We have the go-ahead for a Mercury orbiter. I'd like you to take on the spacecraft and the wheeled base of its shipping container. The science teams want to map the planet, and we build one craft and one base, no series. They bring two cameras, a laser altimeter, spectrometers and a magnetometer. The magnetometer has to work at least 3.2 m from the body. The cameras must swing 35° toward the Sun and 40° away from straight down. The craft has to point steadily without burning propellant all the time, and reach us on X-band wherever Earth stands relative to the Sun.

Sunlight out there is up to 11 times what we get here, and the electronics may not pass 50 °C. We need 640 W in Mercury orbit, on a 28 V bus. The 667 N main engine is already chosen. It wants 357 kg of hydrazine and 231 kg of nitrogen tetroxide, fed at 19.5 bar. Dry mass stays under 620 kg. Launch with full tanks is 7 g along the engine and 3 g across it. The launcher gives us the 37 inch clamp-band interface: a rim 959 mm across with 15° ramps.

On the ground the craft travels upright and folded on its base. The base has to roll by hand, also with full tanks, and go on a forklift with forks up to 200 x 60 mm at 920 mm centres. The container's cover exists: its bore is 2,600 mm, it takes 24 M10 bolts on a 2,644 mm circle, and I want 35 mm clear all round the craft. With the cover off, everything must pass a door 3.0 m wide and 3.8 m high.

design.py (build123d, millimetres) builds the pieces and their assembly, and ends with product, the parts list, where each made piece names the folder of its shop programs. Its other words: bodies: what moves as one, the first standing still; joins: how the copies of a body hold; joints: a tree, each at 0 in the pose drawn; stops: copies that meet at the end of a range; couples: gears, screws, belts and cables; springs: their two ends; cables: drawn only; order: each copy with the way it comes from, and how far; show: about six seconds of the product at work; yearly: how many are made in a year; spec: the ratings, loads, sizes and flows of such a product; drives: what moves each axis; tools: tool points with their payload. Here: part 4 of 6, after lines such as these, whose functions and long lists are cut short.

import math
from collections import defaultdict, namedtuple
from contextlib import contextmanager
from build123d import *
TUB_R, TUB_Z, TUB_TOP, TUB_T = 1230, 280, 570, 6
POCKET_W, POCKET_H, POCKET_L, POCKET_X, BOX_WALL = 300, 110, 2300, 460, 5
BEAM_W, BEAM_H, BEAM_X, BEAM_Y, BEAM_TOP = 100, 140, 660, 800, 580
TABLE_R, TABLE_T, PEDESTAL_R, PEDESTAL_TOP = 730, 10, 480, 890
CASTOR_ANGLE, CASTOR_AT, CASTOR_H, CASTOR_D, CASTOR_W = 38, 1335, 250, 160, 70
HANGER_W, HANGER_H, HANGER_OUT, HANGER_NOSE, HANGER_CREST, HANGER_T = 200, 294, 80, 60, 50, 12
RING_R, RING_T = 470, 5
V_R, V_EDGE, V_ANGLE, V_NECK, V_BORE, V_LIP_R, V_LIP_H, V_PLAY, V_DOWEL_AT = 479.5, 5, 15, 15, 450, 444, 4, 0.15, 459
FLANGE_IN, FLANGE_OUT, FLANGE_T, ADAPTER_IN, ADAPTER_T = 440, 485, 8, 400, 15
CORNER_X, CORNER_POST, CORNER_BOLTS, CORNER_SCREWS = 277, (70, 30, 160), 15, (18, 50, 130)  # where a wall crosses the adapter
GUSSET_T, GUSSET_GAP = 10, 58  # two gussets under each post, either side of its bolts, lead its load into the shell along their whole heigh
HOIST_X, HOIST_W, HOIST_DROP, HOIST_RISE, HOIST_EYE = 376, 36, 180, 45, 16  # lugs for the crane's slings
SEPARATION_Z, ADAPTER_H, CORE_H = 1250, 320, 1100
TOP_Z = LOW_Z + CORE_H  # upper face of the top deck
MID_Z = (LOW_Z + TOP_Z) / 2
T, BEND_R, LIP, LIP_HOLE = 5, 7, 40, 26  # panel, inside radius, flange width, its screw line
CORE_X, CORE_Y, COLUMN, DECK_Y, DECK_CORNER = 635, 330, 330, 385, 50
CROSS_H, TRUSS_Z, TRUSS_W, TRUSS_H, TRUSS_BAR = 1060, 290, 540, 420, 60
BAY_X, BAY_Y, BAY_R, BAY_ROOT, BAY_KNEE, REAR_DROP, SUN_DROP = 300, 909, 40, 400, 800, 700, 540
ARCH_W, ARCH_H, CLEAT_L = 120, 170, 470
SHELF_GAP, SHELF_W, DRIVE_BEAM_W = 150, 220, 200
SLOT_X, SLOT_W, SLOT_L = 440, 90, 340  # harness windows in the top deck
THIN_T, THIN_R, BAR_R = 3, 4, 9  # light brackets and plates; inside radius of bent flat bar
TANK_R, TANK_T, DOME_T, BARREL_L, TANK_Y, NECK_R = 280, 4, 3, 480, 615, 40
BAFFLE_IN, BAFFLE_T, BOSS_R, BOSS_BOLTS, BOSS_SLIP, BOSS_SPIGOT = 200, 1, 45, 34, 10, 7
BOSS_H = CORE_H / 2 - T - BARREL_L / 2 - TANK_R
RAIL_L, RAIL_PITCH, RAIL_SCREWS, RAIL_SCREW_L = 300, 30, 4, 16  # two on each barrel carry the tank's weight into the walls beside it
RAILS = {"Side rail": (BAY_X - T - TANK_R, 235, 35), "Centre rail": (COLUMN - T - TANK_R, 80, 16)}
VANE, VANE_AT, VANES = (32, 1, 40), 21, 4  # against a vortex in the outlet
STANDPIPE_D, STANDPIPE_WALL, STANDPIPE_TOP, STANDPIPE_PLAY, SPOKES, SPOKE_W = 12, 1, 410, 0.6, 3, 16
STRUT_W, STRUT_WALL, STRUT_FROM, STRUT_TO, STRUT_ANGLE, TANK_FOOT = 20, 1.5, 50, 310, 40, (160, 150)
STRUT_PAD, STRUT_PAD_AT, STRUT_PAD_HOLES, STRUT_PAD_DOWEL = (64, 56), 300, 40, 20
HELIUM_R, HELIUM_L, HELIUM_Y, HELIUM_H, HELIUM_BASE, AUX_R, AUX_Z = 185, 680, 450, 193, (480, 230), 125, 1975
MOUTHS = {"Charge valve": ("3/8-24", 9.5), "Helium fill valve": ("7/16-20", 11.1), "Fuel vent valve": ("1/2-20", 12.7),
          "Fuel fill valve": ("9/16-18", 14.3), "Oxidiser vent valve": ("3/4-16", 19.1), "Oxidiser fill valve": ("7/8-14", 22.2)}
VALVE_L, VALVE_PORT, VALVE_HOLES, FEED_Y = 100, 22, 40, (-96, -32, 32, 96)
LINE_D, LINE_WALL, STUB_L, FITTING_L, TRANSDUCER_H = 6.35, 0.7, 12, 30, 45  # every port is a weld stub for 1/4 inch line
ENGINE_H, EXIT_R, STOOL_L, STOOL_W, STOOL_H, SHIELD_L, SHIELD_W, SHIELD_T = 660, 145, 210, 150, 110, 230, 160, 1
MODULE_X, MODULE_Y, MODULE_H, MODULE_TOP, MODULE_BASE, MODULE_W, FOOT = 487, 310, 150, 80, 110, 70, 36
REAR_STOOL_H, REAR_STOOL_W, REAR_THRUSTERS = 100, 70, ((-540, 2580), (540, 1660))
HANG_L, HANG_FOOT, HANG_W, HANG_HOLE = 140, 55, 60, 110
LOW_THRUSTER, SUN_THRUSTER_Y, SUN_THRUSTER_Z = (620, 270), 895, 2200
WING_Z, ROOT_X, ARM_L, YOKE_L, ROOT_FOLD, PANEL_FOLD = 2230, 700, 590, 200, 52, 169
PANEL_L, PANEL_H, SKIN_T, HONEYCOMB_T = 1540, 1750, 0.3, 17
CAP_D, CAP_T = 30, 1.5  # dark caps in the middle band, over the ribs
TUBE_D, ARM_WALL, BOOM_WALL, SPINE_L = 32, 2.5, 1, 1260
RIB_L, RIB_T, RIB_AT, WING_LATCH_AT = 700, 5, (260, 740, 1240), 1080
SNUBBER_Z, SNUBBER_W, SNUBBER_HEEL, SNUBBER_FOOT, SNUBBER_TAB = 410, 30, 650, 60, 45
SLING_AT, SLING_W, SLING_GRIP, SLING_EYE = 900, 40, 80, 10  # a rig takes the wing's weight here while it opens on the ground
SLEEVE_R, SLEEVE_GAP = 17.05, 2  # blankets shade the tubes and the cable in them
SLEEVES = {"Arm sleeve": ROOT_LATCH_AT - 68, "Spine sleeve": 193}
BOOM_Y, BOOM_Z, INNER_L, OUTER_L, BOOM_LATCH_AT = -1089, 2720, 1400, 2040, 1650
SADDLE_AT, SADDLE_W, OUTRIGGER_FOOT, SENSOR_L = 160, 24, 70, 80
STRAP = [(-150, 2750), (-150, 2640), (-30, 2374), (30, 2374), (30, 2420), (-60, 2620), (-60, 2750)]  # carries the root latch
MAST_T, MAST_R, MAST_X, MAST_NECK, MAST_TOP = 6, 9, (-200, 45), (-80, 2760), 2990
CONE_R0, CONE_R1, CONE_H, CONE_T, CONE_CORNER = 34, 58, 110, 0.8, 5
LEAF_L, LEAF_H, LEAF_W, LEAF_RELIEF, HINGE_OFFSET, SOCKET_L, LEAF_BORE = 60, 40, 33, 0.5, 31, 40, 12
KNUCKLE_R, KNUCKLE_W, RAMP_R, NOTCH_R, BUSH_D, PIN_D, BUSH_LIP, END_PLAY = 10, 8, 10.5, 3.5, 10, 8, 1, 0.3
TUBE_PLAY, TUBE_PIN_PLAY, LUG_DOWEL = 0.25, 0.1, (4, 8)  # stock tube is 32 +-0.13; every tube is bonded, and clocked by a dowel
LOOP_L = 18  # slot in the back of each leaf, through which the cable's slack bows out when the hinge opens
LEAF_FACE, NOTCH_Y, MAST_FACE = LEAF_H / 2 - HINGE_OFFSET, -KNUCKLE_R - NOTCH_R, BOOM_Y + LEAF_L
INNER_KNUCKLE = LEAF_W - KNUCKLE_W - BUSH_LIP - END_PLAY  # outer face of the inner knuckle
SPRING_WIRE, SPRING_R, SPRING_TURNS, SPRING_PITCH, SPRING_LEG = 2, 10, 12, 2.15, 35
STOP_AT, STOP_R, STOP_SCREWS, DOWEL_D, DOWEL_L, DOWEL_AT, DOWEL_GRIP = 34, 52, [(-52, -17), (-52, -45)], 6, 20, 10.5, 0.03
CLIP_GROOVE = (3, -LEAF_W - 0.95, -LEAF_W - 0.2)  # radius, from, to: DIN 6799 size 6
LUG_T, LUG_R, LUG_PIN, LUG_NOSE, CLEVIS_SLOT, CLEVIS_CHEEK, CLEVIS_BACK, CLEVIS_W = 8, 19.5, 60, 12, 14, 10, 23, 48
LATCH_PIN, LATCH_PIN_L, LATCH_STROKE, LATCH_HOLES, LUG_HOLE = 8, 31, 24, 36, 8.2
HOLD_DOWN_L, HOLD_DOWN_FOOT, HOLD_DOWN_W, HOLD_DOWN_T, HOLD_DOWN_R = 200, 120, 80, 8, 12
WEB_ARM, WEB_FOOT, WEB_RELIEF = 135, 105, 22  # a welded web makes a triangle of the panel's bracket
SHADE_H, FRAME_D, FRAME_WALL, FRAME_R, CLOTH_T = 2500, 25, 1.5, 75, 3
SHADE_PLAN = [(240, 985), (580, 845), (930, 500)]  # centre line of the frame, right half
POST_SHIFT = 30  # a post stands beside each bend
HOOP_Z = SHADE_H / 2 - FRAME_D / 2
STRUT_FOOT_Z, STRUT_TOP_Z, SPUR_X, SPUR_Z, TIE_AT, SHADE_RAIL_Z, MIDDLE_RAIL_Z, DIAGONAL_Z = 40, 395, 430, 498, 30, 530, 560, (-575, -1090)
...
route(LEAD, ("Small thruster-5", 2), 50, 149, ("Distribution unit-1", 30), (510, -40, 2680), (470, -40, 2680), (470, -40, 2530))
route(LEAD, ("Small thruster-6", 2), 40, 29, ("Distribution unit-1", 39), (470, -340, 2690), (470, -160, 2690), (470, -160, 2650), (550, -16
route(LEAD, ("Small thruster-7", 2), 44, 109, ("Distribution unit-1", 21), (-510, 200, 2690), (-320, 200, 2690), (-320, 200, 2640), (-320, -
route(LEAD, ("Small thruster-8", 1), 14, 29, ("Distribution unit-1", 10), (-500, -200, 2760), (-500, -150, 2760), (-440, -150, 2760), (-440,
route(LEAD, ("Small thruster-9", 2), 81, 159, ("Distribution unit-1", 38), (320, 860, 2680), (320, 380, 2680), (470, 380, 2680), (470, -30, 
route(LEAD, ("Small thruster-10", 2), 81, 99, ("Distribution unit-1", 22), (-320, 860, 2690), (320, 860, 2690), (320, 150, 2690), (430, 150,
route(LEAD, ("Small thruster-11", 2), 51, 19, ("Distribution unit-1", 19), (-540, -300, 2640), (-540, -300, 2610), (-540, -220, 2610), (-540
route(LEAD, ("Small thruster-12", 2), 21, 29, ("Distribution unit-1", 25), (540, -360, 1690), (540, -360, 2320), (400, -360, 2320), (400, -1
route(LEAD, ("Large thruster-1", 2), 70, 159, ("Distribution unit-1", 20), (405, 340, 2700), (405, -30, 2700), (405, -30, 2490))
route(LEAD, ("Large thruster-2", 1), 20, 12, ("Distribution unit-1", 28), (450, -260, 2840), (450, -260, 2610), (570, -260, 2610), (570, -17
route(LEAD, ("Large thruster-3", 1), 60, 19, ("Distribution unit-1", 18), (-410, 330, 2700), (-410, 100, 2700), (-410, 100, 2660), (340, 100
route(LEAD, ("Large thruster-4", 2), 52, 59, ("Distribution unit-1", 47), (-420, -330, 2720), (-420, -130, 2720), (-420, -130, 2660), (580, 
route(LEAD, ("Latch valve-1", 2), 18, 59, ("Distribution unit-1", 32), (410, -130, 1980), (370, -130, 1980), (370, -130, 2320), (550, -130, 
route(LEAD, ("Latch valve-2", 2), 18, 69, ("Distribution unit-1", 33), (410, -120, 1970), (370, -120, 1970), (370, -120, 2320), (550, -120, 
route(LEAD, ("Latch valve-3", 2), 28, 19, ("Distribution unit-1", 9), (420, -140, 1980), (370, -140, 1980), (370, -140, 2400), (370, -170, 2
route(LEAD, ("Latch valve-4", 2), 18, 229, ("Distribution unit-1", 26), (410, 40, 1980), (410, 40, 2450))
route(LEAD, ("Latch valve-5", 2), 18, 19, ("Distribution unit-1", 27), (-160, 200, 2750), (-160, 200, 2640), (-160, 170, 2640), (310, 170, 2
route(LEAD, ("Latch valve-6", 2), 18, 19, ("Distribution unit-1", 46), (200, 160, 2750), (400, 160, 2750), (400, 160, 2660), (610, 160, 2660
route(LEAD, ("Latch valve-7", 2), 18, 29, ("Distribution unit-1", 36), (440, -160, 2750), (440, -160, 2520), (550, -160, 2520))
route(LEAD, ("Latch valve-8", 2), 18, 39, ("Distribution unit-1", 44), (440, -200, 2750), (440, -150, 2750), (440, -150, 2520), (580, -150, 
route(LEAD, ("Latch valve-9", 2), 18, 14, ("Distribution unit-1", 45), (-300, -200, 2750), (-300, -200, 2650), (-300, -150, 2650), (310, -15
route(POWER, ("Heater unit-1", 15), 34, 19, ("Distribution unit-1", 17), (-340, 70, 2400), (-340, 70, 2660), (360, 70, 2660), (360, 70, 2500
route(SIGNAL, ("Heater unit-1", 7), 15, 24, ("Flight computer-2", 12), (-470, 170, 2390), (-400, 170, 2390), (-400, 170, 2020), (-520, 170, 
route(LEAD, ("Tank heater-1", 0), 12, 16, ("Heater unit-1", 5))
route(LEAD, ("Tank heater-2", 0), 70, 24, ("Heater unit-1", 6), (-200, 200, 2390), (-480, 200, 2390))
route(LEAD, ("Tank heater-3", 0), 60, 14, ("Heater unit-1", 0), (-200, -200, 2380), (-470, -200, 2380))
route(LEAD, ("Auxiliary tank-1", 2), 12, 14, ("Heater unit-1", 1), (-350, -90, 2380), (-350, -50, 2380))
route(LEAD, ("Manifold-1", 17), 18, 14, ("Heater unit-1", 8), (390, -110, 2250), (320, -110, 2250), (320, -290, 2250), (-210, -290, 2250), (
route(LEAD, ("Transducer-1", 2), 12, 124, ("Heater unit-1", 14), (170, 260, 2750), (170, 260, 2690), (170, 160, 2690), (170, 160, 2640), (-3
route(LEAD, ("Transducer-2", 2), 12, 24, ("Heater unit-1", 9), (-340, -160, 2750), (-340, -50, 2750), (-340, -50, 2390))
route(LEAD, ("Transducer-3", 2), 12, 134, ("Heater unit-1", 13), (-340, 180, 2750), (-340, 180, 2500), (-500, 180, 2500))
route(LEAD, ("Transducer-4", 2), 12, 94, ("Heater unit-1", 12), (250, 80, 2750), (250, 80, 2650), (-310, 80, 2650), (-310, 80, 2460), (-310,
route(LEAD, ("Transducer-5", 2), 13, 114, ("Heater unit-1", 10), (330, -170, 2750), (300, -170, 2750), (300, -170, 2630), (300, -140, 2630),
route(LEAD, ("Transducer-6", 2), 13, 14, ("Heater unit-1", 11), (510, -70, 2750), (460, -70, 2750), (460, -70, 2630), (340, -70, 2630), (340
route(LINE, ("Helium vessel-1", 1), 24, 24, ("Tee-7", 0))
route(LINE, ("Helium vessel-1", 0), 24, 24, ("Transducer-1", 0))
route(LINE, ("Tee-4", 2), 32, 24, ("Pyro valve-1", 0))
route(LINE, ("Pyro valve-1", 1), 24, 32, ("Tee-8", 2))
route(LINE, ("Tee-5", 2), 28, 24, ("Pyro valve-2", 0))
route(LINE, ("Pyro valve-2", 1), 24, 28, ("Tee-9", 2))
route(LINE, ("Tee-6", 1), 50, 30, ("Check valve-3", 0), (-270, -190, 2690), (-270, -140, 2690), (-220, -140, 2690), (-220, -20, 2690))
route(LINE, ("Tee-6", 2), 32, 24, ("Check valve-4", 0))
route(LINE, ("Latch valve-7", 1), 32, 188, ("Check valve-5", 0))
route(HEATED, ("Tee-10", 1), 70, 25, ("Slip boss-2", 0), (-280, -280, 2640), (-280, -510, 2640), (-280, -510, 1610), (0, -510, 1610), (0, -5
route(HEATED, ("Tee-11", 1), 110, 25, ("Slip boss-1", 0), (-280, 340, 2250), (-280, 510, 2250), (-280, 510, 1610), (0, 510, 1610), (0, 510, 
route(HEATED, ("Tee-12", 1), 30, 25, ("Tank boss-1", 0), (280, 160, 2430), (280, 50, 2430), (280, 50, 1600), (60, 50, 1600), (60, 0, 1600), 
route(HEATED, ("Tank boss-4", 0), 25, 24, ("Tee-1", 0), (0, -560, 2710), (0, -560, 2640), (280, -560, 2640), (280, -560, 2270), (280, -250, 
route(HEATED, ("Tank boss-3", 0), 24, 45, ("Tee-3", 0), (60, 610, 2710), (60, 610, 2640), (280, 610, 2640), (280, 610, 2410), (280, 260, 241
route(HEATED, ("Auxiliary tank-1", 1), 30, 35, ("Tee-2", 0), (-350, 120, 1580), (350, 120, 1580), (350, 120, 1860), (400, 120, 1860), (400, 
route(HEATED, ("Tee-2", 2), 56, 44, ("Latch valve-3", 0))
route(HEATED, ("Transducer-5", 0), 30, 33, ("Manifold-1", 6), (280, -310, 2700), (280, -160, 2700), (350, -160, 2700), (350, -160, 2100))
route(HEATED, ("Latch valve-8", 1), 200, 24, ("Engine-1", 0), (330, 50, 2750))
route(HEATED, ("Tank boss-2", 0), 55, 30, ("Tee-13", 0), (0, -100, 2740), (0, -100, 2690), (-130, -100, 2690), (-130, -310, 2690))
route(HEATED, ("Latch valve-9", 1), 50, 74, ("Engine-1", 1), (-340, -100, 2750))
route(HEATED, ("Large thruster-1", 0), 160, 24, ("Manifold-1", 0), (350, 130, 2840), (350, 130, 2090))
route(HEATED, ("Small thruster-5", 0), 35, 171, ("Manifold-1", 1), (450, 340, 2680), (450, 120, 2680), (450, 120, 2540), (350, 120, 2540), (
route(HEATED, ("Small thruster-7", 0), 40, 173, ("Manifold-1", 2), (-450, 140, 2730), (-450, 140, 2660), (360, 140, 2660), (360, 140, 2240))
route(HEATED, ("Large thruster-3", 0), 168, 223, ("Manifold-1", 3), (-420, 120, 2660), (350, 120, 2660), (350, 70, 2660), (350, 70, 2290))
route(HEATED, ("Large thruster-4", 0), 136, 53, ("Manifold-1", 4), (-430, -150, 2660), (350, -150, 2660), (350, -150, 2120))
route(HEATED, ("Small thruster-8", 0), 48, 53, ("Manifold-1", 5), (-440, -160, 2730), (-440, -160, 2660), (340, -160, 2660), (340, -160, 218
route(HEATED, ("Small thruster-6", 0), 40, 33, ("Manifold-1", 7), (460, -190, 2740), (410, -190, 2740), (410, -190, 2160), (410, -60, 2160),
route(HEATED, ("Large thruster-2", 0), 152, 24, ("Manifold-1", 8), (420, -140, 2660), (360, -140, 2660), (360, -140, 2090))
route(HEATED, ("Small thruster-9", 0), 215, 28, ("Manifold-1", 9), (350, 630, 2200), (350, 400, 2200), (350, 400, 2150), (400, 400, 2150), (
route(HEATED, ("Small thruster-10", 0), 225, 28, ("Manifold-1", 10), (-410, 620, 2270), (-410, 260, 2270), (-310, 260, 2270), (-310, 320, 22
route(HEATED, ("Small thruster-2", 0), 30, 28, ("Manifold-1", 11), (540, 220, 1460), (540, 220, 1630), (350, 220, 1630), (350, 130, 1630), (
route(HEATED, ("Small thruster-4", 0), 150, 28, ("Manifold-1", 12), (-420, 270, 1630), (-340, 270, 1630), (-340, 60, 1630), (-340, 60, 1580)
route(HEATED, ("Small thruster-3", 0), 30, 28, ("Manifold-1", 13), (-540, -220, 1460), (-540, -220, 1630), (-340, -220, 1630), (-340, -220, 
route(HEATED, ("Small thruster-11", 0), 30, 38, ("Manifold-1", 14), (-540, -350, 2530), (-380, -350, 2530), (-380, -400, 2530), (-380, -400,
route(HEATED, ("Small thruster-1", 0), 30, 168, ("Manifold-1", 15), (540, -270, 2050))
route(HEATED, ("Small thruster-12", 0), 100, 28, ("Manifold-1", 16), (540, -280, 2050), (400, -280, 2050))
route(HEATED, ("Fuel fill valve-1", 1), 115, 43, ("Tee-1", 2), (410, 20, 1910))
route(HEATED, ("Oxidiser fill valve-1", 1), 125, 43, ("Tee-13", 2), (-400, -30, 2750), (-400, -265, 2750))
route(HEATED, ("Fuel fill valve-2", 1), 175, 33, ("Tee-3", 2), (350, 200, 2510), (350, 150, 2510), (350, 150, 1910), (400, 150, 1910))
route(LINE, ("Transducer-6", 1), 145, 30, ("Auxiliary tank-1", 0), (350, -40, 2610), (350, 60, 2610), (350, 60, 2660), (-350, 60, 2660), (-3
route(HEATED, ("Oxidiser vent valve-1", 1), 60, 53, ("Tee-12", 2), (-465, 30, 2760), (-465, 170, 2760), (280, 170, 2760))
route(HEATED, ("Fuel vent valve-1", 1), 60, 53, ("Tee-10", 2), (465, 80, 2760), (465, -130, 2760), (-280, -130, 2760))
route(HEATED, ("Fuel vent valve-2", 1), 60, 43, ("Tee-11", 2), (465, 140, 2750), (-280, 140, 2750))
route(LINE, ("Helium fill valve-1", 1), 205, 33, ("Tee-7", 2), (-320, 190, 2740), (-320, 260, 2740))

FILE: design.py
def make_side_beam():
    return box_tube(BEAM_W, BEAM_H, BOX_WALL, 2 * BEAM_Y - BEAM_W)


def make_stand_table():
    return annulus("Stand table", FLANGE_IN, TABLE_R, TABLE_T)


def make_pedestal():
    return annulus("Pedestal", PEDESTAL_R - RING_T, PEDESTAL_R, PEDESTAL_TOP - FLANGE_T - BEAM_TOP - TABLE_T)


def make_test_ring():
    return annulus("Test ring", RING_R - RING_T, RING_R, SEPARATION_Z - V_NECK - PEDESTAL_TOP)


HANGER_BACK = round(CASTOR_AT - math.sqrt(TUB_R ** 2 - (HANGER_W / 2 - TUB_T) ** 2), 1)


def make_castor_gusset():
    with BuildPart() as part:
        with BuildSketch():
            Polygon((-HANGER_OUT, 0), (HANGER_BACK, 0), (HANGER_BACK, HANGER_H), (HANGER_BACK - HANGER_CREST, HANGER_H), (-HANGER_OUT, HANGER_NOSE), align=None)
        extrude(amount=TUB_T / 2, both=True)
    return part.part


def make_castor_plate():
    with BuildPart() as part:
        with Locations((0, -HANGER_OUT)):
            Box(HANGER_W, HANGER_OUT + HANGER_BACK, HANGER_T, align=(Align.CENTER, Align.MIN, Align.MIN))
        drill("Castor plate")
    return part.part


# ================================================================ Pieces: adapter and body
def make_ring_flange():
    return annulus("Ring flange", FLANGE_IN, FLANGE_OUT, FLANGE_T)


def ramp(radius):
    """Height of a ring's ramp over the separation plane."""
    return V_EDGE + (V_R - radius) * sin(V_ANGLE) / cos(V_ANGLE)


def v_rim(side):
    return [(V_R, 0), (V_R, side * V_EDGE), (RING_R, side * ramp(RING_R)), (RING_R, side * V_NECK)]


def make_separation_ring():
    return turned("Separation ring", [*v_rim(1), (V_BORE, V_NECK), (V_BORE, 0, 1)])


def make_stand_ring():
    return turned("Stand ring", [*v_rim(-1), (V_LIP_R, -V_NECK), (V_LIP_R, V_LIP_H), (V_BORE - V_PLAY, V_LIP_H, 1), (V_BORE - V_PLAY, 0)])


def make_adapter_shell():
    return annulus("Adapter shell", RING_R - RING_T, RING_R, ADAPTER_H - V_NECK - ADAPTER_T)


def make_adapter_plate():
    return annulus("Adapter plate", ADAPTER_IN, FLANGE_OUT, ADAPTER_T)


def make_adapter_gusset():
    wall, top = RING_R - RING_T - 0.05, ADAPTER_H - ADAPTER_T
    with BuildPart() as part:
        with BuildSketch():
            Polygon((V_BORE, V_NECK), (wall, V_NECK), (wall, top), (ADAPTER_IN, top), (ADAPTER_IN, top - 2 * GUSSET_T), align=None)
        extrude(amount=GUSSET_T / 2, both=True)
    return part.part


def make_corner_post():
    return plate("Corner post", *CORNER_POST)


def make_hoist_lug():
    with BuildPart() as part:
        with BuildSketch():
            with Locations((0, (HOIST_RISE - HOIST_DROP) / 2)):
                SlotCenterToCenter(HOIST_RISE + HOIST_DROP, HOIST_W, rotation=90)
            with Locations((0, HOIST_RISE)):
                Circle(HOIST_EYE / 2, mode=Mode.SUBTRACT)
        extrude(amount=T)
        drill("Hoist lug")
    return part.part


def make_lower_deck():
    return plate("Lower deck", 2 * CORE_X, 2 * CORE_Y, T)


def make_top_deck():
    quarter = [(CORE_X, DECK_Y - DECK_CORNER), (CORE_X - DECK_CORNER, DECK_Y), (BAY_X + DECK_CORNER, DECK_Y), (BAY_X, DECK_Y + DECK_CORNER), (BAY_X, BAY_Y)]
    half = quarter + [(-x, y) for x, y in quarter[::-1]]
    with BuildPart() as part:
        with BuildSketch():
            Polygon(*half, *[(-x, -y) for x, y in half], align=None)
            with Locations((SLOT_X, 0), (-SLOT_X, 0)):
                RectangleRounded(SLOT_W, SLOT_L, 15, mode=Mode.SUBTRACT)
            with Locations(*corners(HOIST_X, CORE_Y + T / 2)):
                SlotCenterToCenter(HOIST_W, T + 1, mode=Mode.SUBTRACT)
        extrude(amount=T)
        drill("Top deck")
    return part.part


def channel(span):
    return strip([(-span / 2, LIP), (-span / 2, 0), (span / 2, 0), (span / 2, LIP)], T, BEND_R)


def core_wall(piece):
    return folded(piece, Plane((0, 0, 0), x_dir=UP, z_dir=EAST) * channel(CORE_H - 2 * T), 2 * CORE_X)


def make_sun_wall():
    return core_wall("Sun wall")


def make_rear_wall():
    return core_wall("Rear wall")


def make_cross_wall():
    """Its upper half is cut to a cross of two diagonal bars."""
    slant, diagonal = math.degrees(math.atan2(TRUSS_H, TRUSS_W)), math.hypot(TRUSS_W, TRUSS_H)
    with BuildPart() as part:
        extrude(Plane.XZ * channel(2 * (CORE_Y - T)), CROSS_H / 2, both=True)
        with BuildSketch() as windows:
            with Locations((0, TRUSS_Z)):
                Rectangle(TRUSS_W, TRUSS_H)
                for s in SIDES:
                    Rectangle(diagonal + TRUSS_BAR, TRUSS_BAR, rotation=s * slant, mode=Mode.SUBTRACT)
            fillet(windows.vertices(), 20)
        extrude(amount=T, mode=Mode.SUBTRACT)
        drill("Cross wall")
    return part.part


def make_shelf():
    return folded("Shelf", Plane.XZ * channel(2 * (CORE_Y - T)), SHELF_W)


def make_drive_beam():
    return folded("Drive beam", Plane.XZ * channel(SHELF_GAP), DRIVE_BEAM_W)


def bay(piece, drop):
    depth, knee = BAY_Y - CORE_Y, BAY_KNEE - CORE_Y
    half = [(BAY_X + LIP, T), (BAY_X, T), (BAY_X, depth)]
    with BuildPart() as part:
        extrude(strip(half + [(-x, y) for x, y in half[::-1]], T, [BEND_R, BAY_R, BAY_R, BEND_R]), drop, DOWN)
        with BuildSketch(Plane.YZ):
            Polygon((0, -BAY_ROOT), (0, -drop), (knee, -drop), (LIP, -BAY_ROOT), align=None)
        extrude(amount=BAY_X + LIP, both=True, mode=Mode.SUBTRACT)
        with BuildSketch(Plane.XZ.offset(-depth)):
            with Locations((0, -drop)):
                SlotOverall(2 * ARCH_H, ARCH_W, rotation=90)
        extrude(amount=T, mode=Mode.SUBTRACT)
        drill(piece)
    return part.part


def make_sun_bay():
    return bay("Sun bay", SUN_DROP)


def make_rear_bay():
    return bay("Rear bay", REAR_DROP)


def make_cleat():
    with BuildPart() as part:
        with BuildSketch(Plane.YZ):
            Polygon((0, 0), (LIP, 0), (LIP, T), (T, T), (T, LIP), (0, LIP), align=None)
        extrude(amount=CLEAT_L / 2, both=True)
        drill("Cleat")
    return part.part

def make_radiator():
    """It is the door of its bay: screwed to the flanges of two heat pipes, with thermal grease and no bond, and by its lips to the core walls."""
    half = CORE_Y + INSULATOR_T
    line = [(-half, -RADIATOR_LIP), (-half, RADIATOR_R), (half, RADIATOR_R), (half, -RADIATOR_LIP)]
    with BuildPart() as part:
        extrude(Plane.XZ * strip(line, RADIATOR_T, RADIATOR_R), RADIATOR_H / 2, both=True)
        with Locations(*corners(half, (RADIATOR_H + RADIATOR_LIP_H) / 2)):
            Box(4 * RADIATOR_R, RADIATOR_H, 4 * RADIATOR_LIP, mode=Mode.SUBTRACT)
        drill("Radiator")
    return part.part


# ================================================================ Pieces: tanks and propulsion brackets
def make_tank_barrel():
    return annulus("Tank barrel", TANK_R - TANK_T, TANK_R, BARREL_L)


def make_tank_baffle():
    """A ring against slosh, with spokes and a hub that steady the standpipe."""
    with BuildPart() as part:
        with BuildSketch():
            Circle(TANK_R - TANK_T - 0.1)
            Circle(BAFFLE_IN, mode=Mode.SUBTRACT)
            Circle(SPOKE_W)
            with PolarLocations(0, SPOKES):
                Rectangle(BAFFLE_IN + SPOKE_W, SPOKE_W, align=(Align.MIN, Align.CENTER))
            Circle((STANDPIPE_D + STANDPIPE_PLAY) / 2, mode=Mode.SUBTRACT)
        extrude(amount=BAFFLE_T)
    return part.part


def make_standpipe():
    return tube("Standpipe", STANDPIPE_D, STANDPIPE_WALL, STANDPIPE_TOP + BARREL_L / 2 + TANK_R - BOSS_SPIGOT)


def make_tank_dome():
    with BuildPart() as part:
        with BuildSketch(Plane.XZ):
            Circle(TANK_R)
            Circle(TANK_R - DOME_T, mode=Mode.SUBTRACT)
            with Locations((NECK_R, 0)):
                Rectangle(TANK_R, TANK_R, align=Align.MIN, mode=Mode.INTERSECT)
        revolve(axis=Axis.Z)
    return part.part


NECK_Z = round(math.sqrt(TANK_R ** 2 - NECK_R ** 2) - TANK_R, 1)
TANK_BOSS, SLIP_BOSS = ([(2.5, -BOSS_SPIGOT, 0.3), (NECK_R - 0.15, -BOSS_SPIGOT, 0.5), (NECK_R - 0.15, NECK_Z), (BOSS_R, NECK_Z), (BOSS_R, face, 0.5),
                         (10, face), (10, BOSS_H + 8, 1), (LINE_D / 2, BOSS_H + 8), (LINE_D / 2, BOSS_H + 20, 0.1), (2.5, BOSS_H + 20)]  # 1/4 inch stub
                        for face in (BOSS_H, BOSS_H - BOSS_SLIP))


def make_tank_boss():
    return turned("Tank boss", TANK_BOSS)


def make_slip_boss():
    return turned("Slip boss", SLIP_BOSS)


def make_vortex_vane():
    return plate("Vortex vane", VANE[0], VANE[2], VANE[1])


def tank_rail(piece):
    with BuildPart() as part:
        Box(RAILS[piece][0], RAILS[piece][2], RAIL_L, align=(Align.MIN, Align.CENTER, Align.MIN))
        drill(piece)
    return part.part


def make_side_rail():
    return tank_rail("Side rail")


def make_centre_rail():
    return tank_rail("Centre rail")


def make_tank_foot():
    return plate("Tank foot", *TANK_FOOT, T, 10)


def make_tank_strut():
    return box_tube(STRUT_W, STRUT_W, STRUT_WALL, STRUT_TO - STRUT_FROM)


def make_strut_pad():
    return plate("Strut pad", *STRUT_PAD, T, 5)


def make_pad():
    return plate("Pad", PAD_L, PAD_W, T, 5)


def make_engine_stool():
    return folded("Engine stool", hat(STOOL_L, STOOL_L, STOOL_H), STOOL_W)


def make_engine_shield():
    with BuildPart() as part:
        with BuildSketch():
            with Locations((0, 0.5)):
                Rectangle(SHIELD_W, SHIELD_L / 2, align=(Align.CENTER, Align.MIN))
            Circle(27, mode=Mode.SUBTRACT)
        extrude(amount=SHIELD_T)
        drill("Engine shield")
    return part.part


def make_thruster_module():
    return folded("Thruster module", hat(MODULE_TOP, MODULE_BASE, MODULE_H, BAR_R), MODULE_W)


def make_thruster_stool():
    return folded("Thruster stool", hat(REAR_STOOL_W, REAR_STOOL_W, REAR_STOOL_H, BAR_R), MODULE_W)


def make_thruster_angle():
    return folded("Thruster angle", Plane.XZ * strip([(-HANG_FOOT, 0), (0, 0), (0, HANG_L)], T, BEND_R), HANG_W)


def make_battery_tray():
    length, width, height = BATTERY_TRAY
    return folded("Battery tray", hat(length, length, height), width)


# ================================================================ Pieces: reaction wheel
def make_wheel_wedge():
    return folded("Wheel wedge", Plane.XZ * strip(wheel_seat()[0], T, BEND_R), 2 * WHEEL_EARS + 20)


def make_wheel_base():
    with BuildPart() as part:
        with BuildSketch():
            Circle(WHEEL_R + 3)
            RectangleRounded(2 * WHEEL_EARS + 20, 2 * WHEEL_EARS + 20, 10)
        extrude(amount=WHEEL_BASE_T)
        drill("Wheel base")
    return part.part


def make_wheel_housing():
    return turned("Wheel housing", WHEEL_HOUSING, SEAL_GROOVE)


def make_wheel_cover():
    return turned("Wheel cover", WHEEL_COVER)


def make_wheel_plug():
    return turned("Wheel plug", WHEEL_PLUG)


def make_bearing_cap():
    return turned("Bearing cap", BEARING_CAP)


def make_flywheel():
    return turned("Flywheel", FLYWHEEL)


def make_wheel_shaft():
    return turned("Wheel shaft", WHEEL_SHAFT)


def make_wheel_board():
    with BuildPart() as part:
        Cylinder(WHEEL_BOARD_R, BOARD_T, align=BASE)
        drill("Wheel board")
    return part.part


# ================================================================ Pieces: wing drive and its electronics
def make_drive_housing():
    return turned("Drive housing", DRIVE_HOUSING)


def make_output_shaft():
    return turned("Output shaft", OUTPUT_SHAFT)


def make_drive_spacer():
    return turned("Drive spacer", DRIVE_SPACER)


def make_shaft_washer():
    """Clamps the inner rings of both output bearings against the collar of the shaft."""
    return annulus("Shaft washer", *SHAFT_WASHER, WASHER_T)


def make_motor_housing():
    return turned("Motor housing", MOTOR_HOUSING)


def make_motor_cap():
    return turned("Motor cap", MOTOR_CAP)


def make_rotor_shaft():
    return turned("Rotor shaft", ROTOR_SHAFT)


def make_wire_tube():
    return tube("Wire tube", WIRE_TUBE_D, WIRE_TUBE_WALL, WIRE_TUBE_L)


def make_drive_board():
    with BuildPart() as part:
        Box(CARD_L, CARD_W, BOARD_T, align=BASE)
        with Locations(*[(x + s * SOCKET_EARS.get(name, 25) / 2, CARD_PINS) for name, x in CARD_SOCKETS.items() for s in SIDES]):
            Cylinder(1.6, BOARD_T, align=BASE, mode=Mode.SUBTRACT)
        drill("Drive board")
    return part.part


def make_case_base():
    return plate("Case base", CASE_L, CASE_BASE_W, WHEEL_BASE_T, CASE_CORNER)


def make_case_cover():
    with BuildPart() as part:
        with BuildSketch():
            RectangleRounded(CASE_L, CASE_W, CASE_CORNER)
        extrude(amount=CASE_H)
        with BuildSketch():
            RectangleRounded(CASE_L - 2 * CASE_WALL, CASE_W - CASE_WALL, CASE_POCKET_R)
            with Locations((0, CASE_W / 2)):
                Rectangle(CASE_MOUTH[0], 2 * CASE_WALL)
        extrude(amount=CASE_MOUTH[1], mode=Mode.SUBTRACT)
        drill("Case cover")
    return part.part


# ================================================================ Pieces: hinge and latch
def leaf_outline():
    """A leaf seen along its pin: the block, and a knuckle that a ramp joins to it."""
    toe = Vector(LEAF_FACE - 2 * KNUCKLE_R * cos(45), LEAF_FACE)
    with BuildSketch() as outline:
        with Locations((-LEAF_L / 2, -HINGE_OFFSET)):
            Rectangle(LEAF_L, LEAF_H)
        Circle(KNUCKLE_R)
        Polygon((0, LEAF_FACE), (0, 0), (-KNUCKLE_R * cos(45), KNUCKLE_R * sin(45)), (toe.X, toe.Y), align=None)
        fillet(outline.vertices().sort_by_distance(toe)[0], RAMP_R)
    return outline.sketch


def knuckle_gaps():
    """What is cut away between and beside the two knuckles, along the pin."""
    return [(LEAF_RELIEF - LEAF_W, -INNER_KNUCKLE), (KNUCKLE_W - INNER_KNUCKLE, LEAF_W - KNUCKLE_W)]


def make_hinge_leaf():
    with BuildPart() as part:
        extrude(Pos(0, 0, LEAF_RELIEF - LEAF_W) * leaf_outline(), 2 * LEAF_W - LEAF_RELIEF, UP)
        for z0, z1 in knuckle_gaps():
            with Locations((0, LEAF_FACE, z0)):
                Box(2 * LEAF_L, LEAF_H, z1 - z0, align=(Align.CENTER, Align.MIN, Align.MIN), mode=Mode.SUBTRACT)
        Cylinder(BUSH_D / 2, 2 * LEAF_W, mode=Mode.SUBTRACT)
        with Locations((0, NOTCH_Y)):
            Cylinder(NOTCH_R, 2 * LEAF_W, mode=Mode.SUBTRACT)
        with Locations(frame((-LEAF_L, -HINGE_OFFSET, 0), EAST)):
            Cylinder((TUBE_D + TUBE_PLAY) / 2, SOCKET_L, align=BASE, mode=Mode.SUBTRACT)
            Cone((TUBE_D + TUBE_PLAY) / 2 + 0.5, (TUBE_D + TUBE_PLAY) / 2, 0.5, align=BASE, mode=Mode.SUBTRACT)
            Cylinder(LEAF_BORE / 2, LEAF_L, align=BASE, mode=Mode.SUBTRACT)
        with BuildSketch(Plane.XZ.offset(HINGE_OFFSET)):
            SlotOverall(2 * LOOP_L, LEAF_BORE)
        extrude(amount=LEAF_H / 2, mode=Mode.SUBTRACT)
        drill("Hinge leaf")
    return part.part


HINGE_BUSH = [(PIN_D / 2, -BUSH_LIP, 0.2), (7.5, -BUSH_LIP), (7.5, 0), (BUSH_D / 2 + 0.02, 0), (BUSH_D / 2 + 0.02, KNUCKLE_W - 0.2, 0.3),
              (PIN_D / 2, KNUCKLE_W - 0.2, 0.2)]
PIN_R, PIN_TOP = PIN_D / 2 - 0.04, LEAF_W + T  # the bushes close by 0.04 as they are pressed in
HINGE_PIN = [(0, -LEAF_W - 4), (PIN_R, -LEAF_W - 4, 0.7), (PIN_R, PIN_TOP), (6, PIN_TOP), (6, PIN_TOP + 2, 0.4), (0, PIN_TOP + 2)]
ARBOR_HALF = INNER_KNUCKLE - KNUCKLE_W - BUSH_LIP - 0.2
SPRING_ARBOR = [(PIN_D / 2 + 0.1, -ARBOR_HALF, 0.3), (8, -ARBOR_HALF, 0.5), (8, ARBOR_HALF, 0.5), (PIN_D / 2 + 0.1, ARBOR_HALF, 0.3)]


def make_hinge_bush():
    return turned("Hinge bush", HINGE_BUSH)


def make_hinge_pin():
    return turned("Hinge pin", HINGE_PIN, CLIP_GROOVE)


def make_spring_arbor():
    return turned("Spring arbor", SPRING_ARBOR)


def make_spring(fold):
    first, last = spring_ends(fold)
    with BuildPart() as part:
        revolve(band(SPRING_R - SPRING_WIRE / 2 - 0.01, SPRING_R + SPRING_WIRE / 2, first.Z - SPRING_WIRE / 2, last.Z + SPRING_WIRE / 2), Axis.Z)
        with Locations(frame(first, EAST, UP), frame(last, heading(Rot(0, 0, fold), WEST), UP)):
            Box(SPRING_WIRE - 0.02, SPRING_WIRE - 0.02, SPRING_LEG, align=BASE)
    return part.part


def make_stop_plate():
    """The plunger's pin rides on its half round, which is coated with PTFE, until it finds the hole."""
    with BuildPart() as part:
        with BuildSketch() as outline:
            Circle(STOP_R)
            split(bisect_by=Plane.YZ)
            Polygon((0, STOP_R), (-LEAF_L / 3, STOP_R), (-LEAF_L, 0), (-LEAF_L, -STOP_R), (0, -STOP_R), align=None)
            fillet(outline.vertices().filter_by_position(Axis.X, -LEAF_L, -1), 4)
        extrude(amount=T)
        drill("Stop plate")
    return part.part


def make_latch_lug():
    with BuildPart() as part:
        with BuildSketch():
            Circle(LUG_R)
            with Locations((0, -LUG_PIN / 2 - LUG_NOSE / 2)):
                RectangleRounded(2 * LUG_NOSE, LUG_PIN + LUG_NOSE, 5)
            Circle(TUBE_D / 2 + 0.1, mode=Mode.SUBTRACT)
            with Locations((0, -LUG_PIN)):
                Circle(LUG_HOLE / 2, mode=Mode.SUBTRACT)
        extrude(amount=LUG_T / 2, both=True)
        drill("Latch lug")
    return part.part


def make_latch_clevis():
    with BuildPart() as part:
        with Locations((0, -LUG_NOSE, 0)):
            Box(CLEVIS_SLOT + 2 * CLEVIS_CHEEK, LUG_NOSE + CLEVIS_BACK, CLEVIS_W, align=(Align.CENTER, Align.MIN, Align.CENTER))
        Box(CLEVIS_SLOT, 2 * LUG_NOSE, CLEVIS_W, mode=Mode.SUBTRACT)
        Cylinder(LATCH_PIN / 2 + 0.05, CLEVIS_W, rotation=(0, 90, 0), mode=Mode.SUBTRACT)
        drill("Latch clevis")
    return part.part


def make_outrigger():
    reach = boom_latch().position.Y - MAST_FACE - CLEVIS_W / 2
    return folded("Outrigger", strip([(0, reach), (0, 0), (-OUTRIGGER_FOOT, 0)], T, BEND_R), HOLD_DOWN_W)


def make_saddle():
    """A collar on the inner boom, on which the folded outer boom lies."""
    with BuildPart() as part:
        with BuildSketch():
            Circle(LUG_R)
            Rectangle(SADDLE_W, 2 * HINGE_OFFSET - TUBE_D / 2, align=(Align.CENTER, Align.MIN))
            Circle(TUBE_D / 2 + 0.1, mode=Mode.SUBTRACT)
        extrude(amount=LUG_T / 2, both=True)
    return part.part


def make_hold_down_bracket():
    return folded("Hold-down bracket", strip(hold_down()[1], HOLD_DOWN_T, HOLD_DOWN_R), HOLD_DOWN_W)


def make_hold_down_web():
    tip, corner, foot = shifted(hold_down()[1], HOLD_DOWN_T)
    ends = ((tip, WEB_RELIEF), (foot, WEB_RELIEF), (foot, WEB_FOOT), (tip, WEB_ARM))
    with BuildPart() as part:
        extrude(Face(Wire.make_polygon([corner + (end - corner).normalized() * reach for end, reach in ends])), HOLD_DOWN_T / 2, both=True)
    return part.part


def make_arm_bracket():
    return folded("Arm bracket", strip(arm_bracket(), HOLD_DOWN_T, HOLD_DOWN_R), HOLD_DOWN_W)


def make_snubber_bracket():
    return folded("Snubber bracket", strip(snubber()[0], T, BEND_R), SNUBBER_W)


def make_latch_strap():
    with BuildPart() as part:
        with BuildSketch() as outline:
            Polygon(*STRAP, align=None)
            fillet(outline.vertices(), 8)
        extrude(amount=HOLD_DOWN_T)
        drill("Latch strap")
    return part.part


# ================================================================ Pieces: wing and boom
def make_back_skin():
    return plate("Back skin", PANEL_L, PANEL_H, SKIN_T)


def make_front_skin():
    return plate("Front skin", PANEL_L, PANEL_H, SKIN_T)


def make_panel_cap():
    return annulus("Panel cap", 0, CAP_D / 2, CAP_T)


def make_panel_rib():
    with BuildPart() as part:
        with BuildSketch():
            Polygon((-RIB_L / 2, LEAF_H / 2), (-RIB_L / 2, LEAF_H / 2 - 8), (-25, -22), (25, -22), (RIB_L / 2, LEAF_H / 2 - 8), (RIB_L / 2, LEAF_H / 2), align=None)
            Circle(TUBE_D / 2 + 0.1, mode=Mode.SUBTRACT)
        extrude(amount=RIB_T / 2, both=True)
    return part.part


def make_sling_lug():
    with BuildPart() as part:
        with BuildSketch():
            with Locations((0, (SLING_EYE - SLING_GRIP) / 2)):
                SlotCenterToCenter(SLING_GRIP + SLING_EYE, SLING_W, rotation=90)
            with Locations((0, SLING_EYE)):
                Circle(SLING_EYE / 2, mode=Mode.SUBTRACT)
        extrude(amount=THIN_T)
    return part.part


def sleeve(piece):
    return annulus(piece, SLEEVE_R - QUILT_T, SLEEVE_R, SLEEVES[piece])


def make_arm_sleeve():
    return sleeve("Arm sleeve")


def make_spine_sleeve():
    return sleeve("Spine sleeve")


def tube(piece, d, wall, length):
    return annulus(piece, d / 2 - wall, d / 2, length)


def make_spine():
    return tube("Spine", TUBE_D, ARM_WALL, SPINE_L)


def make_wing_arm():
    return tube("Wing arm", TUBE_D, ARM_WALL, ARM_L - 2 * (LEAF_L - SOCKET_L))


def make_inner_boom():
    return tube("Inner boom", TUBE_D, BOOM_WALL, INNER_L - 2 * (LEAF_L - SOCKET_L))


def make_outer_boom():
    return tube("Outer boom", TUBE_D, BOOM_WALL, OUTER_L - (LEAF_L - SOCKET_L))


def make_boom_mast():
    foot = HOOD_Y - HOOD[0][2] - 6 - MAST_FACE
    with BuildPart() as part:
        profile = strip([(0, MAST_TOP - TOP_Z), (0, 0), (foot, 0)], MAST_T, MAST_R)
        extrude(Plane.YZ.offset(MAST_X[0]) * profile, MAST_X[1] - MAST_X[0], EAST)
        with BuildSketch(Plane.XZ):
            with Locations((MAST_NECK[0], MAST_NECK[1] - TOP_Z)):
                RectangleRounded(CORE_Y, CORE_Y, 20, align=Align.MIN)
        extrude(amount=-MAST_T, mode=Mode.SUBTRACT)
        drill("Boom mast")
    return part.part


def make_sensor_shade():
    with BuildPart() as part:
        revolve(Plane.XZ * strip([(CONE_R1, CONE_H), (CONE_R0, CONE_T), (TUBE_D / 2 + 0.1, CONE_T)], CONE_T, CONE_CORNER), Axis.Z)
    return part.part


# ================================================================ Pieces: camera pivot
def make_camera_yoke():
    low, half = -PIVOT_DROP - 36, YOKE_X + T
    return folded("Camera yoke", Plane.XZ * strip([(half, low), (half, 0), (-half, 0), (-half, low)], T, BEND_R), YOKE_W)


def make_camera_cradle():
    low = -CRADLE_LOW - THIN_T
    return folded("Camera cradle", Plane.XZ * strip([(-CRADLE_X, 22), (-CRADLE_X, low), (CRADLE_X, low), (CRADLE_X, 22)], THIN_T, THIN_R), CRADLE_W)


def d_shaft(play=0):
    with BuildSketch() as outline:
        Circle(FILTER_SHAFT_D / 2 + play)
        split(bisect_by=Plane.YZ.offset(FILTER_FLAT + play), keep=Keep.BOTTOM)
    return outline.sketch


def make_filter_wheel():
    with BuildPart() as part:
        with BuildSketch():
            Circle(FILTER_WHEEL_R)
            with PolarLocations(FILTER_CIRCLE, FILTERS):
                Circle(FILTER_D / 2 + 0.1, mode=Mode.SUBTRACT)
            add(d_shaft(0.05), mode=Mode.SUBTRACT)
        extrude(amount=THIN_T)
    return part.part


def make_pivot_housing():
    return turned("Pivot housing", PIVOT_HOUSING)


def make_pivot_axle():
    return turned("Pivot axle", PIVOT_AXLE)


# ================================================================ Pieces: shade and antennas
def bow_line():
    ends = [(s * SHADE_PLAN[-1][0], SHADE_PLAN[-1][1], 0) for s in SIDES]
    return [ends[1], *[(x, y, HOOP_Z) for x, y in hoop_plan()], ends[0]]


def flap_line():
    half = (FLAP_Z[1] - FLAP_Z[0] - FLAP_D) / 2
    return [(0, FLAP_D / 4, -half), (0, FLAP_D / 2 - FLAP_W, -half), (0, FLAP_D / 2 - FLAP_W, half), (0, FLAP_D / 4, half)]


def make_shade_bow():
    return bent_tube("Shade bow", bow_line(), FRAME_D, FRAME_WALL, FRAME_R)


def make_shade_stay():
    return bent_tube("Shade stay", stay_line()[1], FRAME_D, FRAME_WALL, FRAME_R)


def make_flap_hoop():
    return bent_tube("Flap hoop", flap_line(), FLAP_D, FLAP_WALL, FLAP_R)


def make_shade_post():
    """Both ends are notched to sit on the hoops."""
    with BuildPart() as part:
        revolve(band(FRAME_D / 2 - FRAME_WALL, FRAME_D / 2, FRAME_D / 4 - HOOP_Z, HOOP_Z - FRAME_D / 4), Axis.Z)
        drill("Shade post")
    return part.part


def make_shade_brace():
    return tube("Shade brace", FRAME_D, FRAME_WALL, post_places()[-1].position.Y - FRAME_D / 4 - CORE_Y - T)


def truss_piece(piece):
    start, end, mitre = TRUSS[piece]
    with BuildPart() as part:
        revolve(band(FRAME_D / 2 - FRAME_WALL, FRAME_D / 2, start - FRAME_D, end), Axis.Z)
        split(bisect_by=Plane((0, 0, start), z_dir=(-sin(mitre), 0, cos(mitre))))
        drill(piece)
    return part.part


def make_shade_strut():
    return truss_piece("Shade strut")


def make_shade_spur():
    return truss_piece("Shade spur")


def make_shade_tie():
    return truss_piece("Shade tie")


def make_shade_rail():
    return truss_piece("Shade rail")


def make_middle_rail():
    return truss_piece("Middle rail")


def make_shade_diagonal():
    return truss_piece("Shade diagonal")


def make_sensor_tab():
    with BuildPart() as part:
        with Locations((0, -SENSOR_PLATE_W / 2, 0)):
            Box(SENSOR_PLATE_W, HOOP_Z - FRAME_D / 2 - SENSOR_Z + SENSOR_PLATE_W / 2, TAB_T, align=(Align.CENTER, Align.MIN, Align.MIN))
        drill("Sensor tab")
    return part.part


def make_horn_tab():
    with BuildPart() as part:
        Box(70, TAB_T, 70, align=BASE)
        drill("Horn tab")
    return part.part


def make_array_strap():
    with BuildPart() as part:
        with Locations((POST_SHIFT / 2, 0)):
            Box(math.dist(*SHADE_PLAN[1:]) - POST_SHIFT - FRAME_D, STRAP_W, TAB_T, align=BASE)
        drill("Array strap")
    return part.part


def shade_cloth(s):
    """Half of the ceramic quilt, with windows for two Sun sensors, a thruster and, on the left, the array."""
    line = shifted([(0, SHADE_PLAN[0][1]), *SHADE_PLAN], FRAME_D / 2)
    with BuildPart() as part:
        extrude(strip(line, CLOTH_T, FRAME_R + FRAME_D / 2), SHADE_H / 2, UP, both=True)
        if s < 0:
            mirror(about=Plane.YZ, mode=Mode.REPLACE)
            with Locations(facet(s, 1, 0.5, FRONT_ARRAY_Z - MID_Z)):
                Box(ARRAY_W + 6, FRONT_ARRAY_H + 6, 4 * FRAME_D, mode=Mode.SUBTRACT)
        with Locations(*[facet(s, 0, SENSOR_ALONG, z * SENSOR_Z) for z in SIDES]):
            Box(SENSOR_WINDOW, SENSOR_WINDOW, 4 * FRAME_D, mode=Mode.SUBTRACT)
        share = (BAY_X + HANG_HOLE - SHADE_PLAN[0][0]) / (SHADE_PLAN[1][0] - SHADE_PLAN[0][0])
        with Locations(facet(s, 0, share - 0.02, SUN_THRUSTER_Z - MID_Z)):
            Cylinder(35, 4 * FRAME_D, mode=Mode.SUBTRACT)
        drill(f"{hand(s).title()} shade cloth")
    return part.part


def make_right_shade_cloth():
    return shade_cloth(1)


def make_left_shade_cloth():
    return shade_cloth(-1)


def make_flap_cloth():
    return plate("Flap cloth", FLAP_W, FLAP_Z[1] - FLAP_Z[0], CLOTH_T, 10)


def make_front_array_plate():
    return plate("Front array plate", ARRAY_W, FRONT_ARRAY_H, T)


def make_rear_array_plate():
    return plate("Rear array plate", ARRAY_W, REAR_ARRAY_H, T)


def make_array_bracket():
    """Its foot is cut off along the battery's blanket."""
    edge = array_foot().inverse() * frame((0, HOOD_Y - HOOD[0][2] - 6, TOP_Z), REAR)
    with BuildPart() as part:
        extrude(Plane.YZ * strip([(0, 150), (0, 0), (CORE_Y, 0)], MAST_T, MAST_R), 80, both=True)
        split(bisect_by=Plane(edge))
        drill("Array bracket")
    return part.part


def waveguide(piece):
    length = SLOTS[piece] * SLOT_PITCH + 2 * SHORT_T
    with BuildPart() as part:
        Box(length, GUIDE_W, GUIDE_H, align=BASE)
        with Locations((0, 0, GUIDE_H / 2)):
            Box(length, GUIDE_W - 2 * GUIDE_WALL, GUIDE_H - 2 * GUIDE_WALL, mode=Mode.SUBTRACT)
        with BuildSketch(Plane.XY.offset(GUIDE_H)):
            with Locations(*[Pos(x, 0) * Rot(0, 0, slant) for x, slant in guide_slots(piece)]):
                Rectangle(GUIDE_SLOT[0], 2 * GUIDE_W)
        extrude(amount=-GUIDE_SLOT[1], mode=Mode.SUBTRACT)
        drill(piece)
    return part.part


def make_short_waveguide():
    return waveguide("Short waveguide")


def make_long_waveguide():
    return waveguide("Long waveguide")


def make_guide_short():
    return plate("Guide short", GUIDE_W - 2 * GUIDE_WALL - 0.1, GUIDE_H - 2 * GUIDE_WALL - 0.1, SHORT_T)


def front_bulge(inset):
    """The front radome as a full body, inset from its outside."""
    with BuildPart() as part:
        with BuildSketch(Plane.XZ):
            Ellipse(ARRAY_W / 2 - inset, FRONT_BULGE - inset)
            split(bisect_by=Plane.XZ, keep=Keep.BOTTOM)
        extrude(amount=FRONT_ARRAY_H / 2 - inset, both=True)
    return part.part


def rear_bulge(inset):
    with BuildPart() as part:
        Box(ARRAY_W - 2 * inset, REAR_ARRAY_H - 2 * inset, REAR_BULGE - inset, align=BASE)
        fillet(part.edges().filter_by(Axis.Y).group_by(Axis.Z)[-1], RADOME_R - inset)
    return part.part


def shell_of(body, t, keep=None, piece=""):
    """Cloth of thickness t under the outside of a body, trimmed to keep."""
    with BuildPart() as part:
        add(body(0))
        add(body(t), mode=Mode.SUBTRACT)
        if keep:
            add(keep, mode=Mode.INTERSECT)
        drill(piece)
    return part.part


def make_front_radome():
    return shell_of(front_bulge, RADOME_T)


def make_rear_radome():
    return shell_of(rear_bulge, RADOME_T)


def make_horn():
    return turned("Horn", HORN)


# ================================================================ Pieces: blankets
def rear_quilt(inset):
    """The rear blanket as a full body, puckered at its stitches."""
    rings, back = [], CORE_Y + QUILT_GAP + QUILT_T
    for i, (z, *plan) in enumerate(halved(REAR_QUILT)):
        half = halved([(QUILT_EDGE + 22, back + 8), *zip(plan[::2], plan[1::2])])
        half += [(plan[4] / 2, plan[5])]
        line = half + [(0, plan[5])] + [(-x, y) for x, y in half[::-1]]
        line = [(x, y + WRINKLE * crease(i, k) * (3 < k < len(line) - 4)) for k, (x, y) in enumerate(line)]
        line = [(line[0][0], back - 20), *line, (line[-1][0], back - 20)]
        rings.append([(p.X, back - p.Y, z) for p in shifted(line, inset)])
    return faceted(rings)


def make_rear_blanket():
    keep = Solid.make_box(2 * CORE_X, BAY_Y, TOP_Z - T - REAR_QUILT_LOW, Plane((-CORE_X, -BAY_Y, REAR_QUILT_LOW)))
    return shell_of(rear_quilt, QUILT_T, keep)


def hood(inset):
    """The battery's blanket as a full body; its top slopes down to the rear."""
    rings, rows = [], halved(HOOD)
    for i, (z, w, l, c) in enumerate(rows):
        quarter = [(w, 0), (w, l - c), (w - c, l), (w / 3, l)]
        half = quarter + [(-x, y) for x, y in quarter[:0:-1]]
        pucker = [1 + 0.012 * crease(i, k) * (1 < i < len(rows) - 1) for k in range(2 * len(half))]
        line = [(x * f, y * f) for (x, y), f in zip(half + [(-x, -y) for x, y in half], pucker)]
        slope, sink = sin(HOOD_SLOPE) / cos(HOOD_SLOPE) * max(z, 0) / HOOD[-1][0], (inset - QUILT_T) / cos(HOOD_SLOPE) * (i == len(rows) - 1)
        rings.append([(p.X, p.Y, z + slope * p.Y - sink) for p in shifted(line[-1:] + line + line[:1], max(inset, QUILT_T / 2 * (i == len(rows) - 1)))[1:-1]])
    return faceted(rings)


def make_battery_blanket():
    return shell_of(hood, QUILT_T, Solid.make_box(2 * CORE_X, 2 * CORE_X, CORE_X, Plane((-CORE_X, -CORE_X, 0))), "Battery blanket")


def make_battery_radiator():
    return plate("Battery radiator", 2 * HOOD[-1][1] - 10, 2 * HOOD[-1][2] - 10, RADIATOR_T, HOOD[-1][3] + 20)

def side_blanket(s):
    """Wraps one side of the core, with windows for what stands on its walls."""
    y, reach = CORE_Y + QUILT_GAP, QUILT_EDGE - CORE_X
    windows = [(x, -y, z, UNITS[piece][1] + 10, UNITS[piece][0] + 10) for piece, x, z in REAR_UNITS]
    windows += [(x, -y, z, REAR_STOOL_W + 2 * FOOT + 10, MODULE_W + 10) for x, z in REAR_THRUSTERS]
    windows += [(REAR_HORN[0], -y, REAR_HORN[1], 70, 70), *[(s * (CORE_X - 45), k * y, WING_Z, 160, HOLD_DOWN_W + 10) for k in SIDES]]
    windows += [(s * (CORE_X - 20), -y, WING_Z + z * SNUBBER_Z, 80, SNUBBER_W + 4) for z in SIDES]
    windows += [(s * QUILT_EDGE, k * y, TOP_Z, 2 * (HOIST_X + 8 - QUILT_EDGE), 2 * HOIST_DROP + 20) for k in SIDES]
    windows += [(foot.position.X, y, foot.position.Z, PAD_W + 10, PAD_L + 10) for brace, _, spur in shade_feet(s).values() for foot in (brace, spur)]
    windows.append((s * post_places()[-1].position.X, y, MID_Z, PAD_L + 2 * WINDOW_GAP, 2 * STRUT_FOOT_Z + PAD_W + 10))  # both struts
    with BuildPart() as part:
        extrude(strip([(s * reach, s * y), (0, s * y), (0, -s * y), (s * reach, -s * y)], QUILT_T, QUILT_R), CORE_H / 2 - T, UP, both=True)
        for x, wall, z, width, height in windows:
            if x * s > 0:
                with Locations((x - s * CORE_X, wall, z - MID_Z)):
                    Box(width, 40, height, mode=Mode.SUBTRACT)
        with Locations(*[(0, 0, WING_Z + z * RADIATOR_Z - MID_Z) for z in SIDES]):
            Box(4 * QUILT_T, 2 * (CORE_Y + INSULATOR_T + RADIATOR_T) + 1, RADIATOR_H + 4, mode=Mode.SUBTRACT)
        with Locations((0, 0, WING_Z - MID_Z)):
            Cylinder(DRIVE_FLANGE_R + 2, 4 * QUILT_T, rotation=(0, 90, 0), mode=Mode.SUBTRACT)
        drill(f"{hand(s).title()} blanket")
    return part.part


def make_right_blanket():
    return side_blanket(1)


def make_left_blanket():
    return side_blanket(-1)


def sun_blanket_line():
    half = [(QUILT_EDGE + 5, QUILT_GAP + QUILT_T + 1), (BAY_X + 1, BAY_Y - CORE_Y)]
    return [(-x, y) for x, y in half] + half[::-1]


def make_sun_blanket():
    with BuildPart() as part:
        extrude(strip(sun_blanket_line(), QUILT_T, QUILT_R), TOP_Z - T - FLOOR_Z, DOWN)
        with Locations(*[(s * BAY_X, SUN_THRUSTER_Y - CORE_Y - HANG_FOOT / 2, SUN_THRUSTER_Z - TOP_Z + T) for s in SIDES]):
            Box(60, HANG_FOOT + 8, HANG_W + 10, mode=Mode.SUBTRACT)
    return part.part


def bay_floor(outline):
    """Closes a tank's bay from below, up to the adapter's shell."""
    with BuildPart() as part:
        extrude(outline, QUILT_T, UP)
        Cylinder(RING_R, 4 * QUILT_T, mode=Mode.SUBTRACT)
    return part.part


def make_sun_floor():
    return bay_floor(Face(Wire.make_polygon([p + Vector(0, CORE_Y) for p in shifted(sun_blanket_line(), QUILT_T)])))


def make_rear_floor():
    above = Solid.make_box(2 * CORE_X, BAY_Y, CORE_H, Plane((-CORE_X, -BAY_Y, FLOOR_Z)))
    return bay_floor(Pos(0, -CORE_Y - QUILT_GAP - QUILT_T, -FLOOR_Z) * (rear_quilt(QUILT_T) & above).faces().sort_by(Axis.Z)[0])


# What stands on a deck: length and width of its foot, and where the foot's middle lies along its own x
FOOTPRINTS = {**{piece: (*size[:2], 0) for piece, size in UNITS.items()}, **{piece: (VALVE_L - 30, VALVE_HOLES + 18, 0) for piece in MOUTHS},
              "Thruster module": (MODULE_BASE + 2 * FOOT, MODULE_W, 0), "Thruster angle": (HANG_FOOT, HANG_W, -HANG_FOOT / 2),
              "Helium vessel": (*HELIUM_BASE, 0), "Horn": (2 * HORN[1][0], 2 * HORN[1][0], 0), "Pad": (PAD_L, PAD_W, 0),
              "Camera yoke": (2 * (YOKE_X + T), YOKE_W, 0)}


def deck_blanket(piece, outline, deck, level):
    """A flat blanket on a deck, cut out round every foot, screw head and grommet."""
    holes = [hole for hole in HOLES[deck].values() if not hole.tap and abs(AT[deck][0].position.Z + hole.at[2] - level) < 1]
    with BuildPart() as part:
        with BuildSketch():
            add(outline)
            for name, (length, width, shift) in FOOTPRINTS.items():
                feet = [Pos(0, 0, -level) * at * Pos(shift, 0) for at in AT[name] if abs(at.position.Z - level) < 0.01]
                if feet:
                    with Locations(*feet):
                        Rectangle(length + 2 * WINDOW_GAP, width + 2 * WINDOW_GAP, mode=Mode.SUBTRACT)
            for d in sorted({hole.d for hole in holes}):
                with Locations(*[hole.at[:2] for hole in holes if hole.d == d]):
                    Circle(d / 2 + WINDOW_GAP, mode=Mode.SUBTRACT)
        extrude(amount=QUILT_T)
        drill(piece)
    return part.part
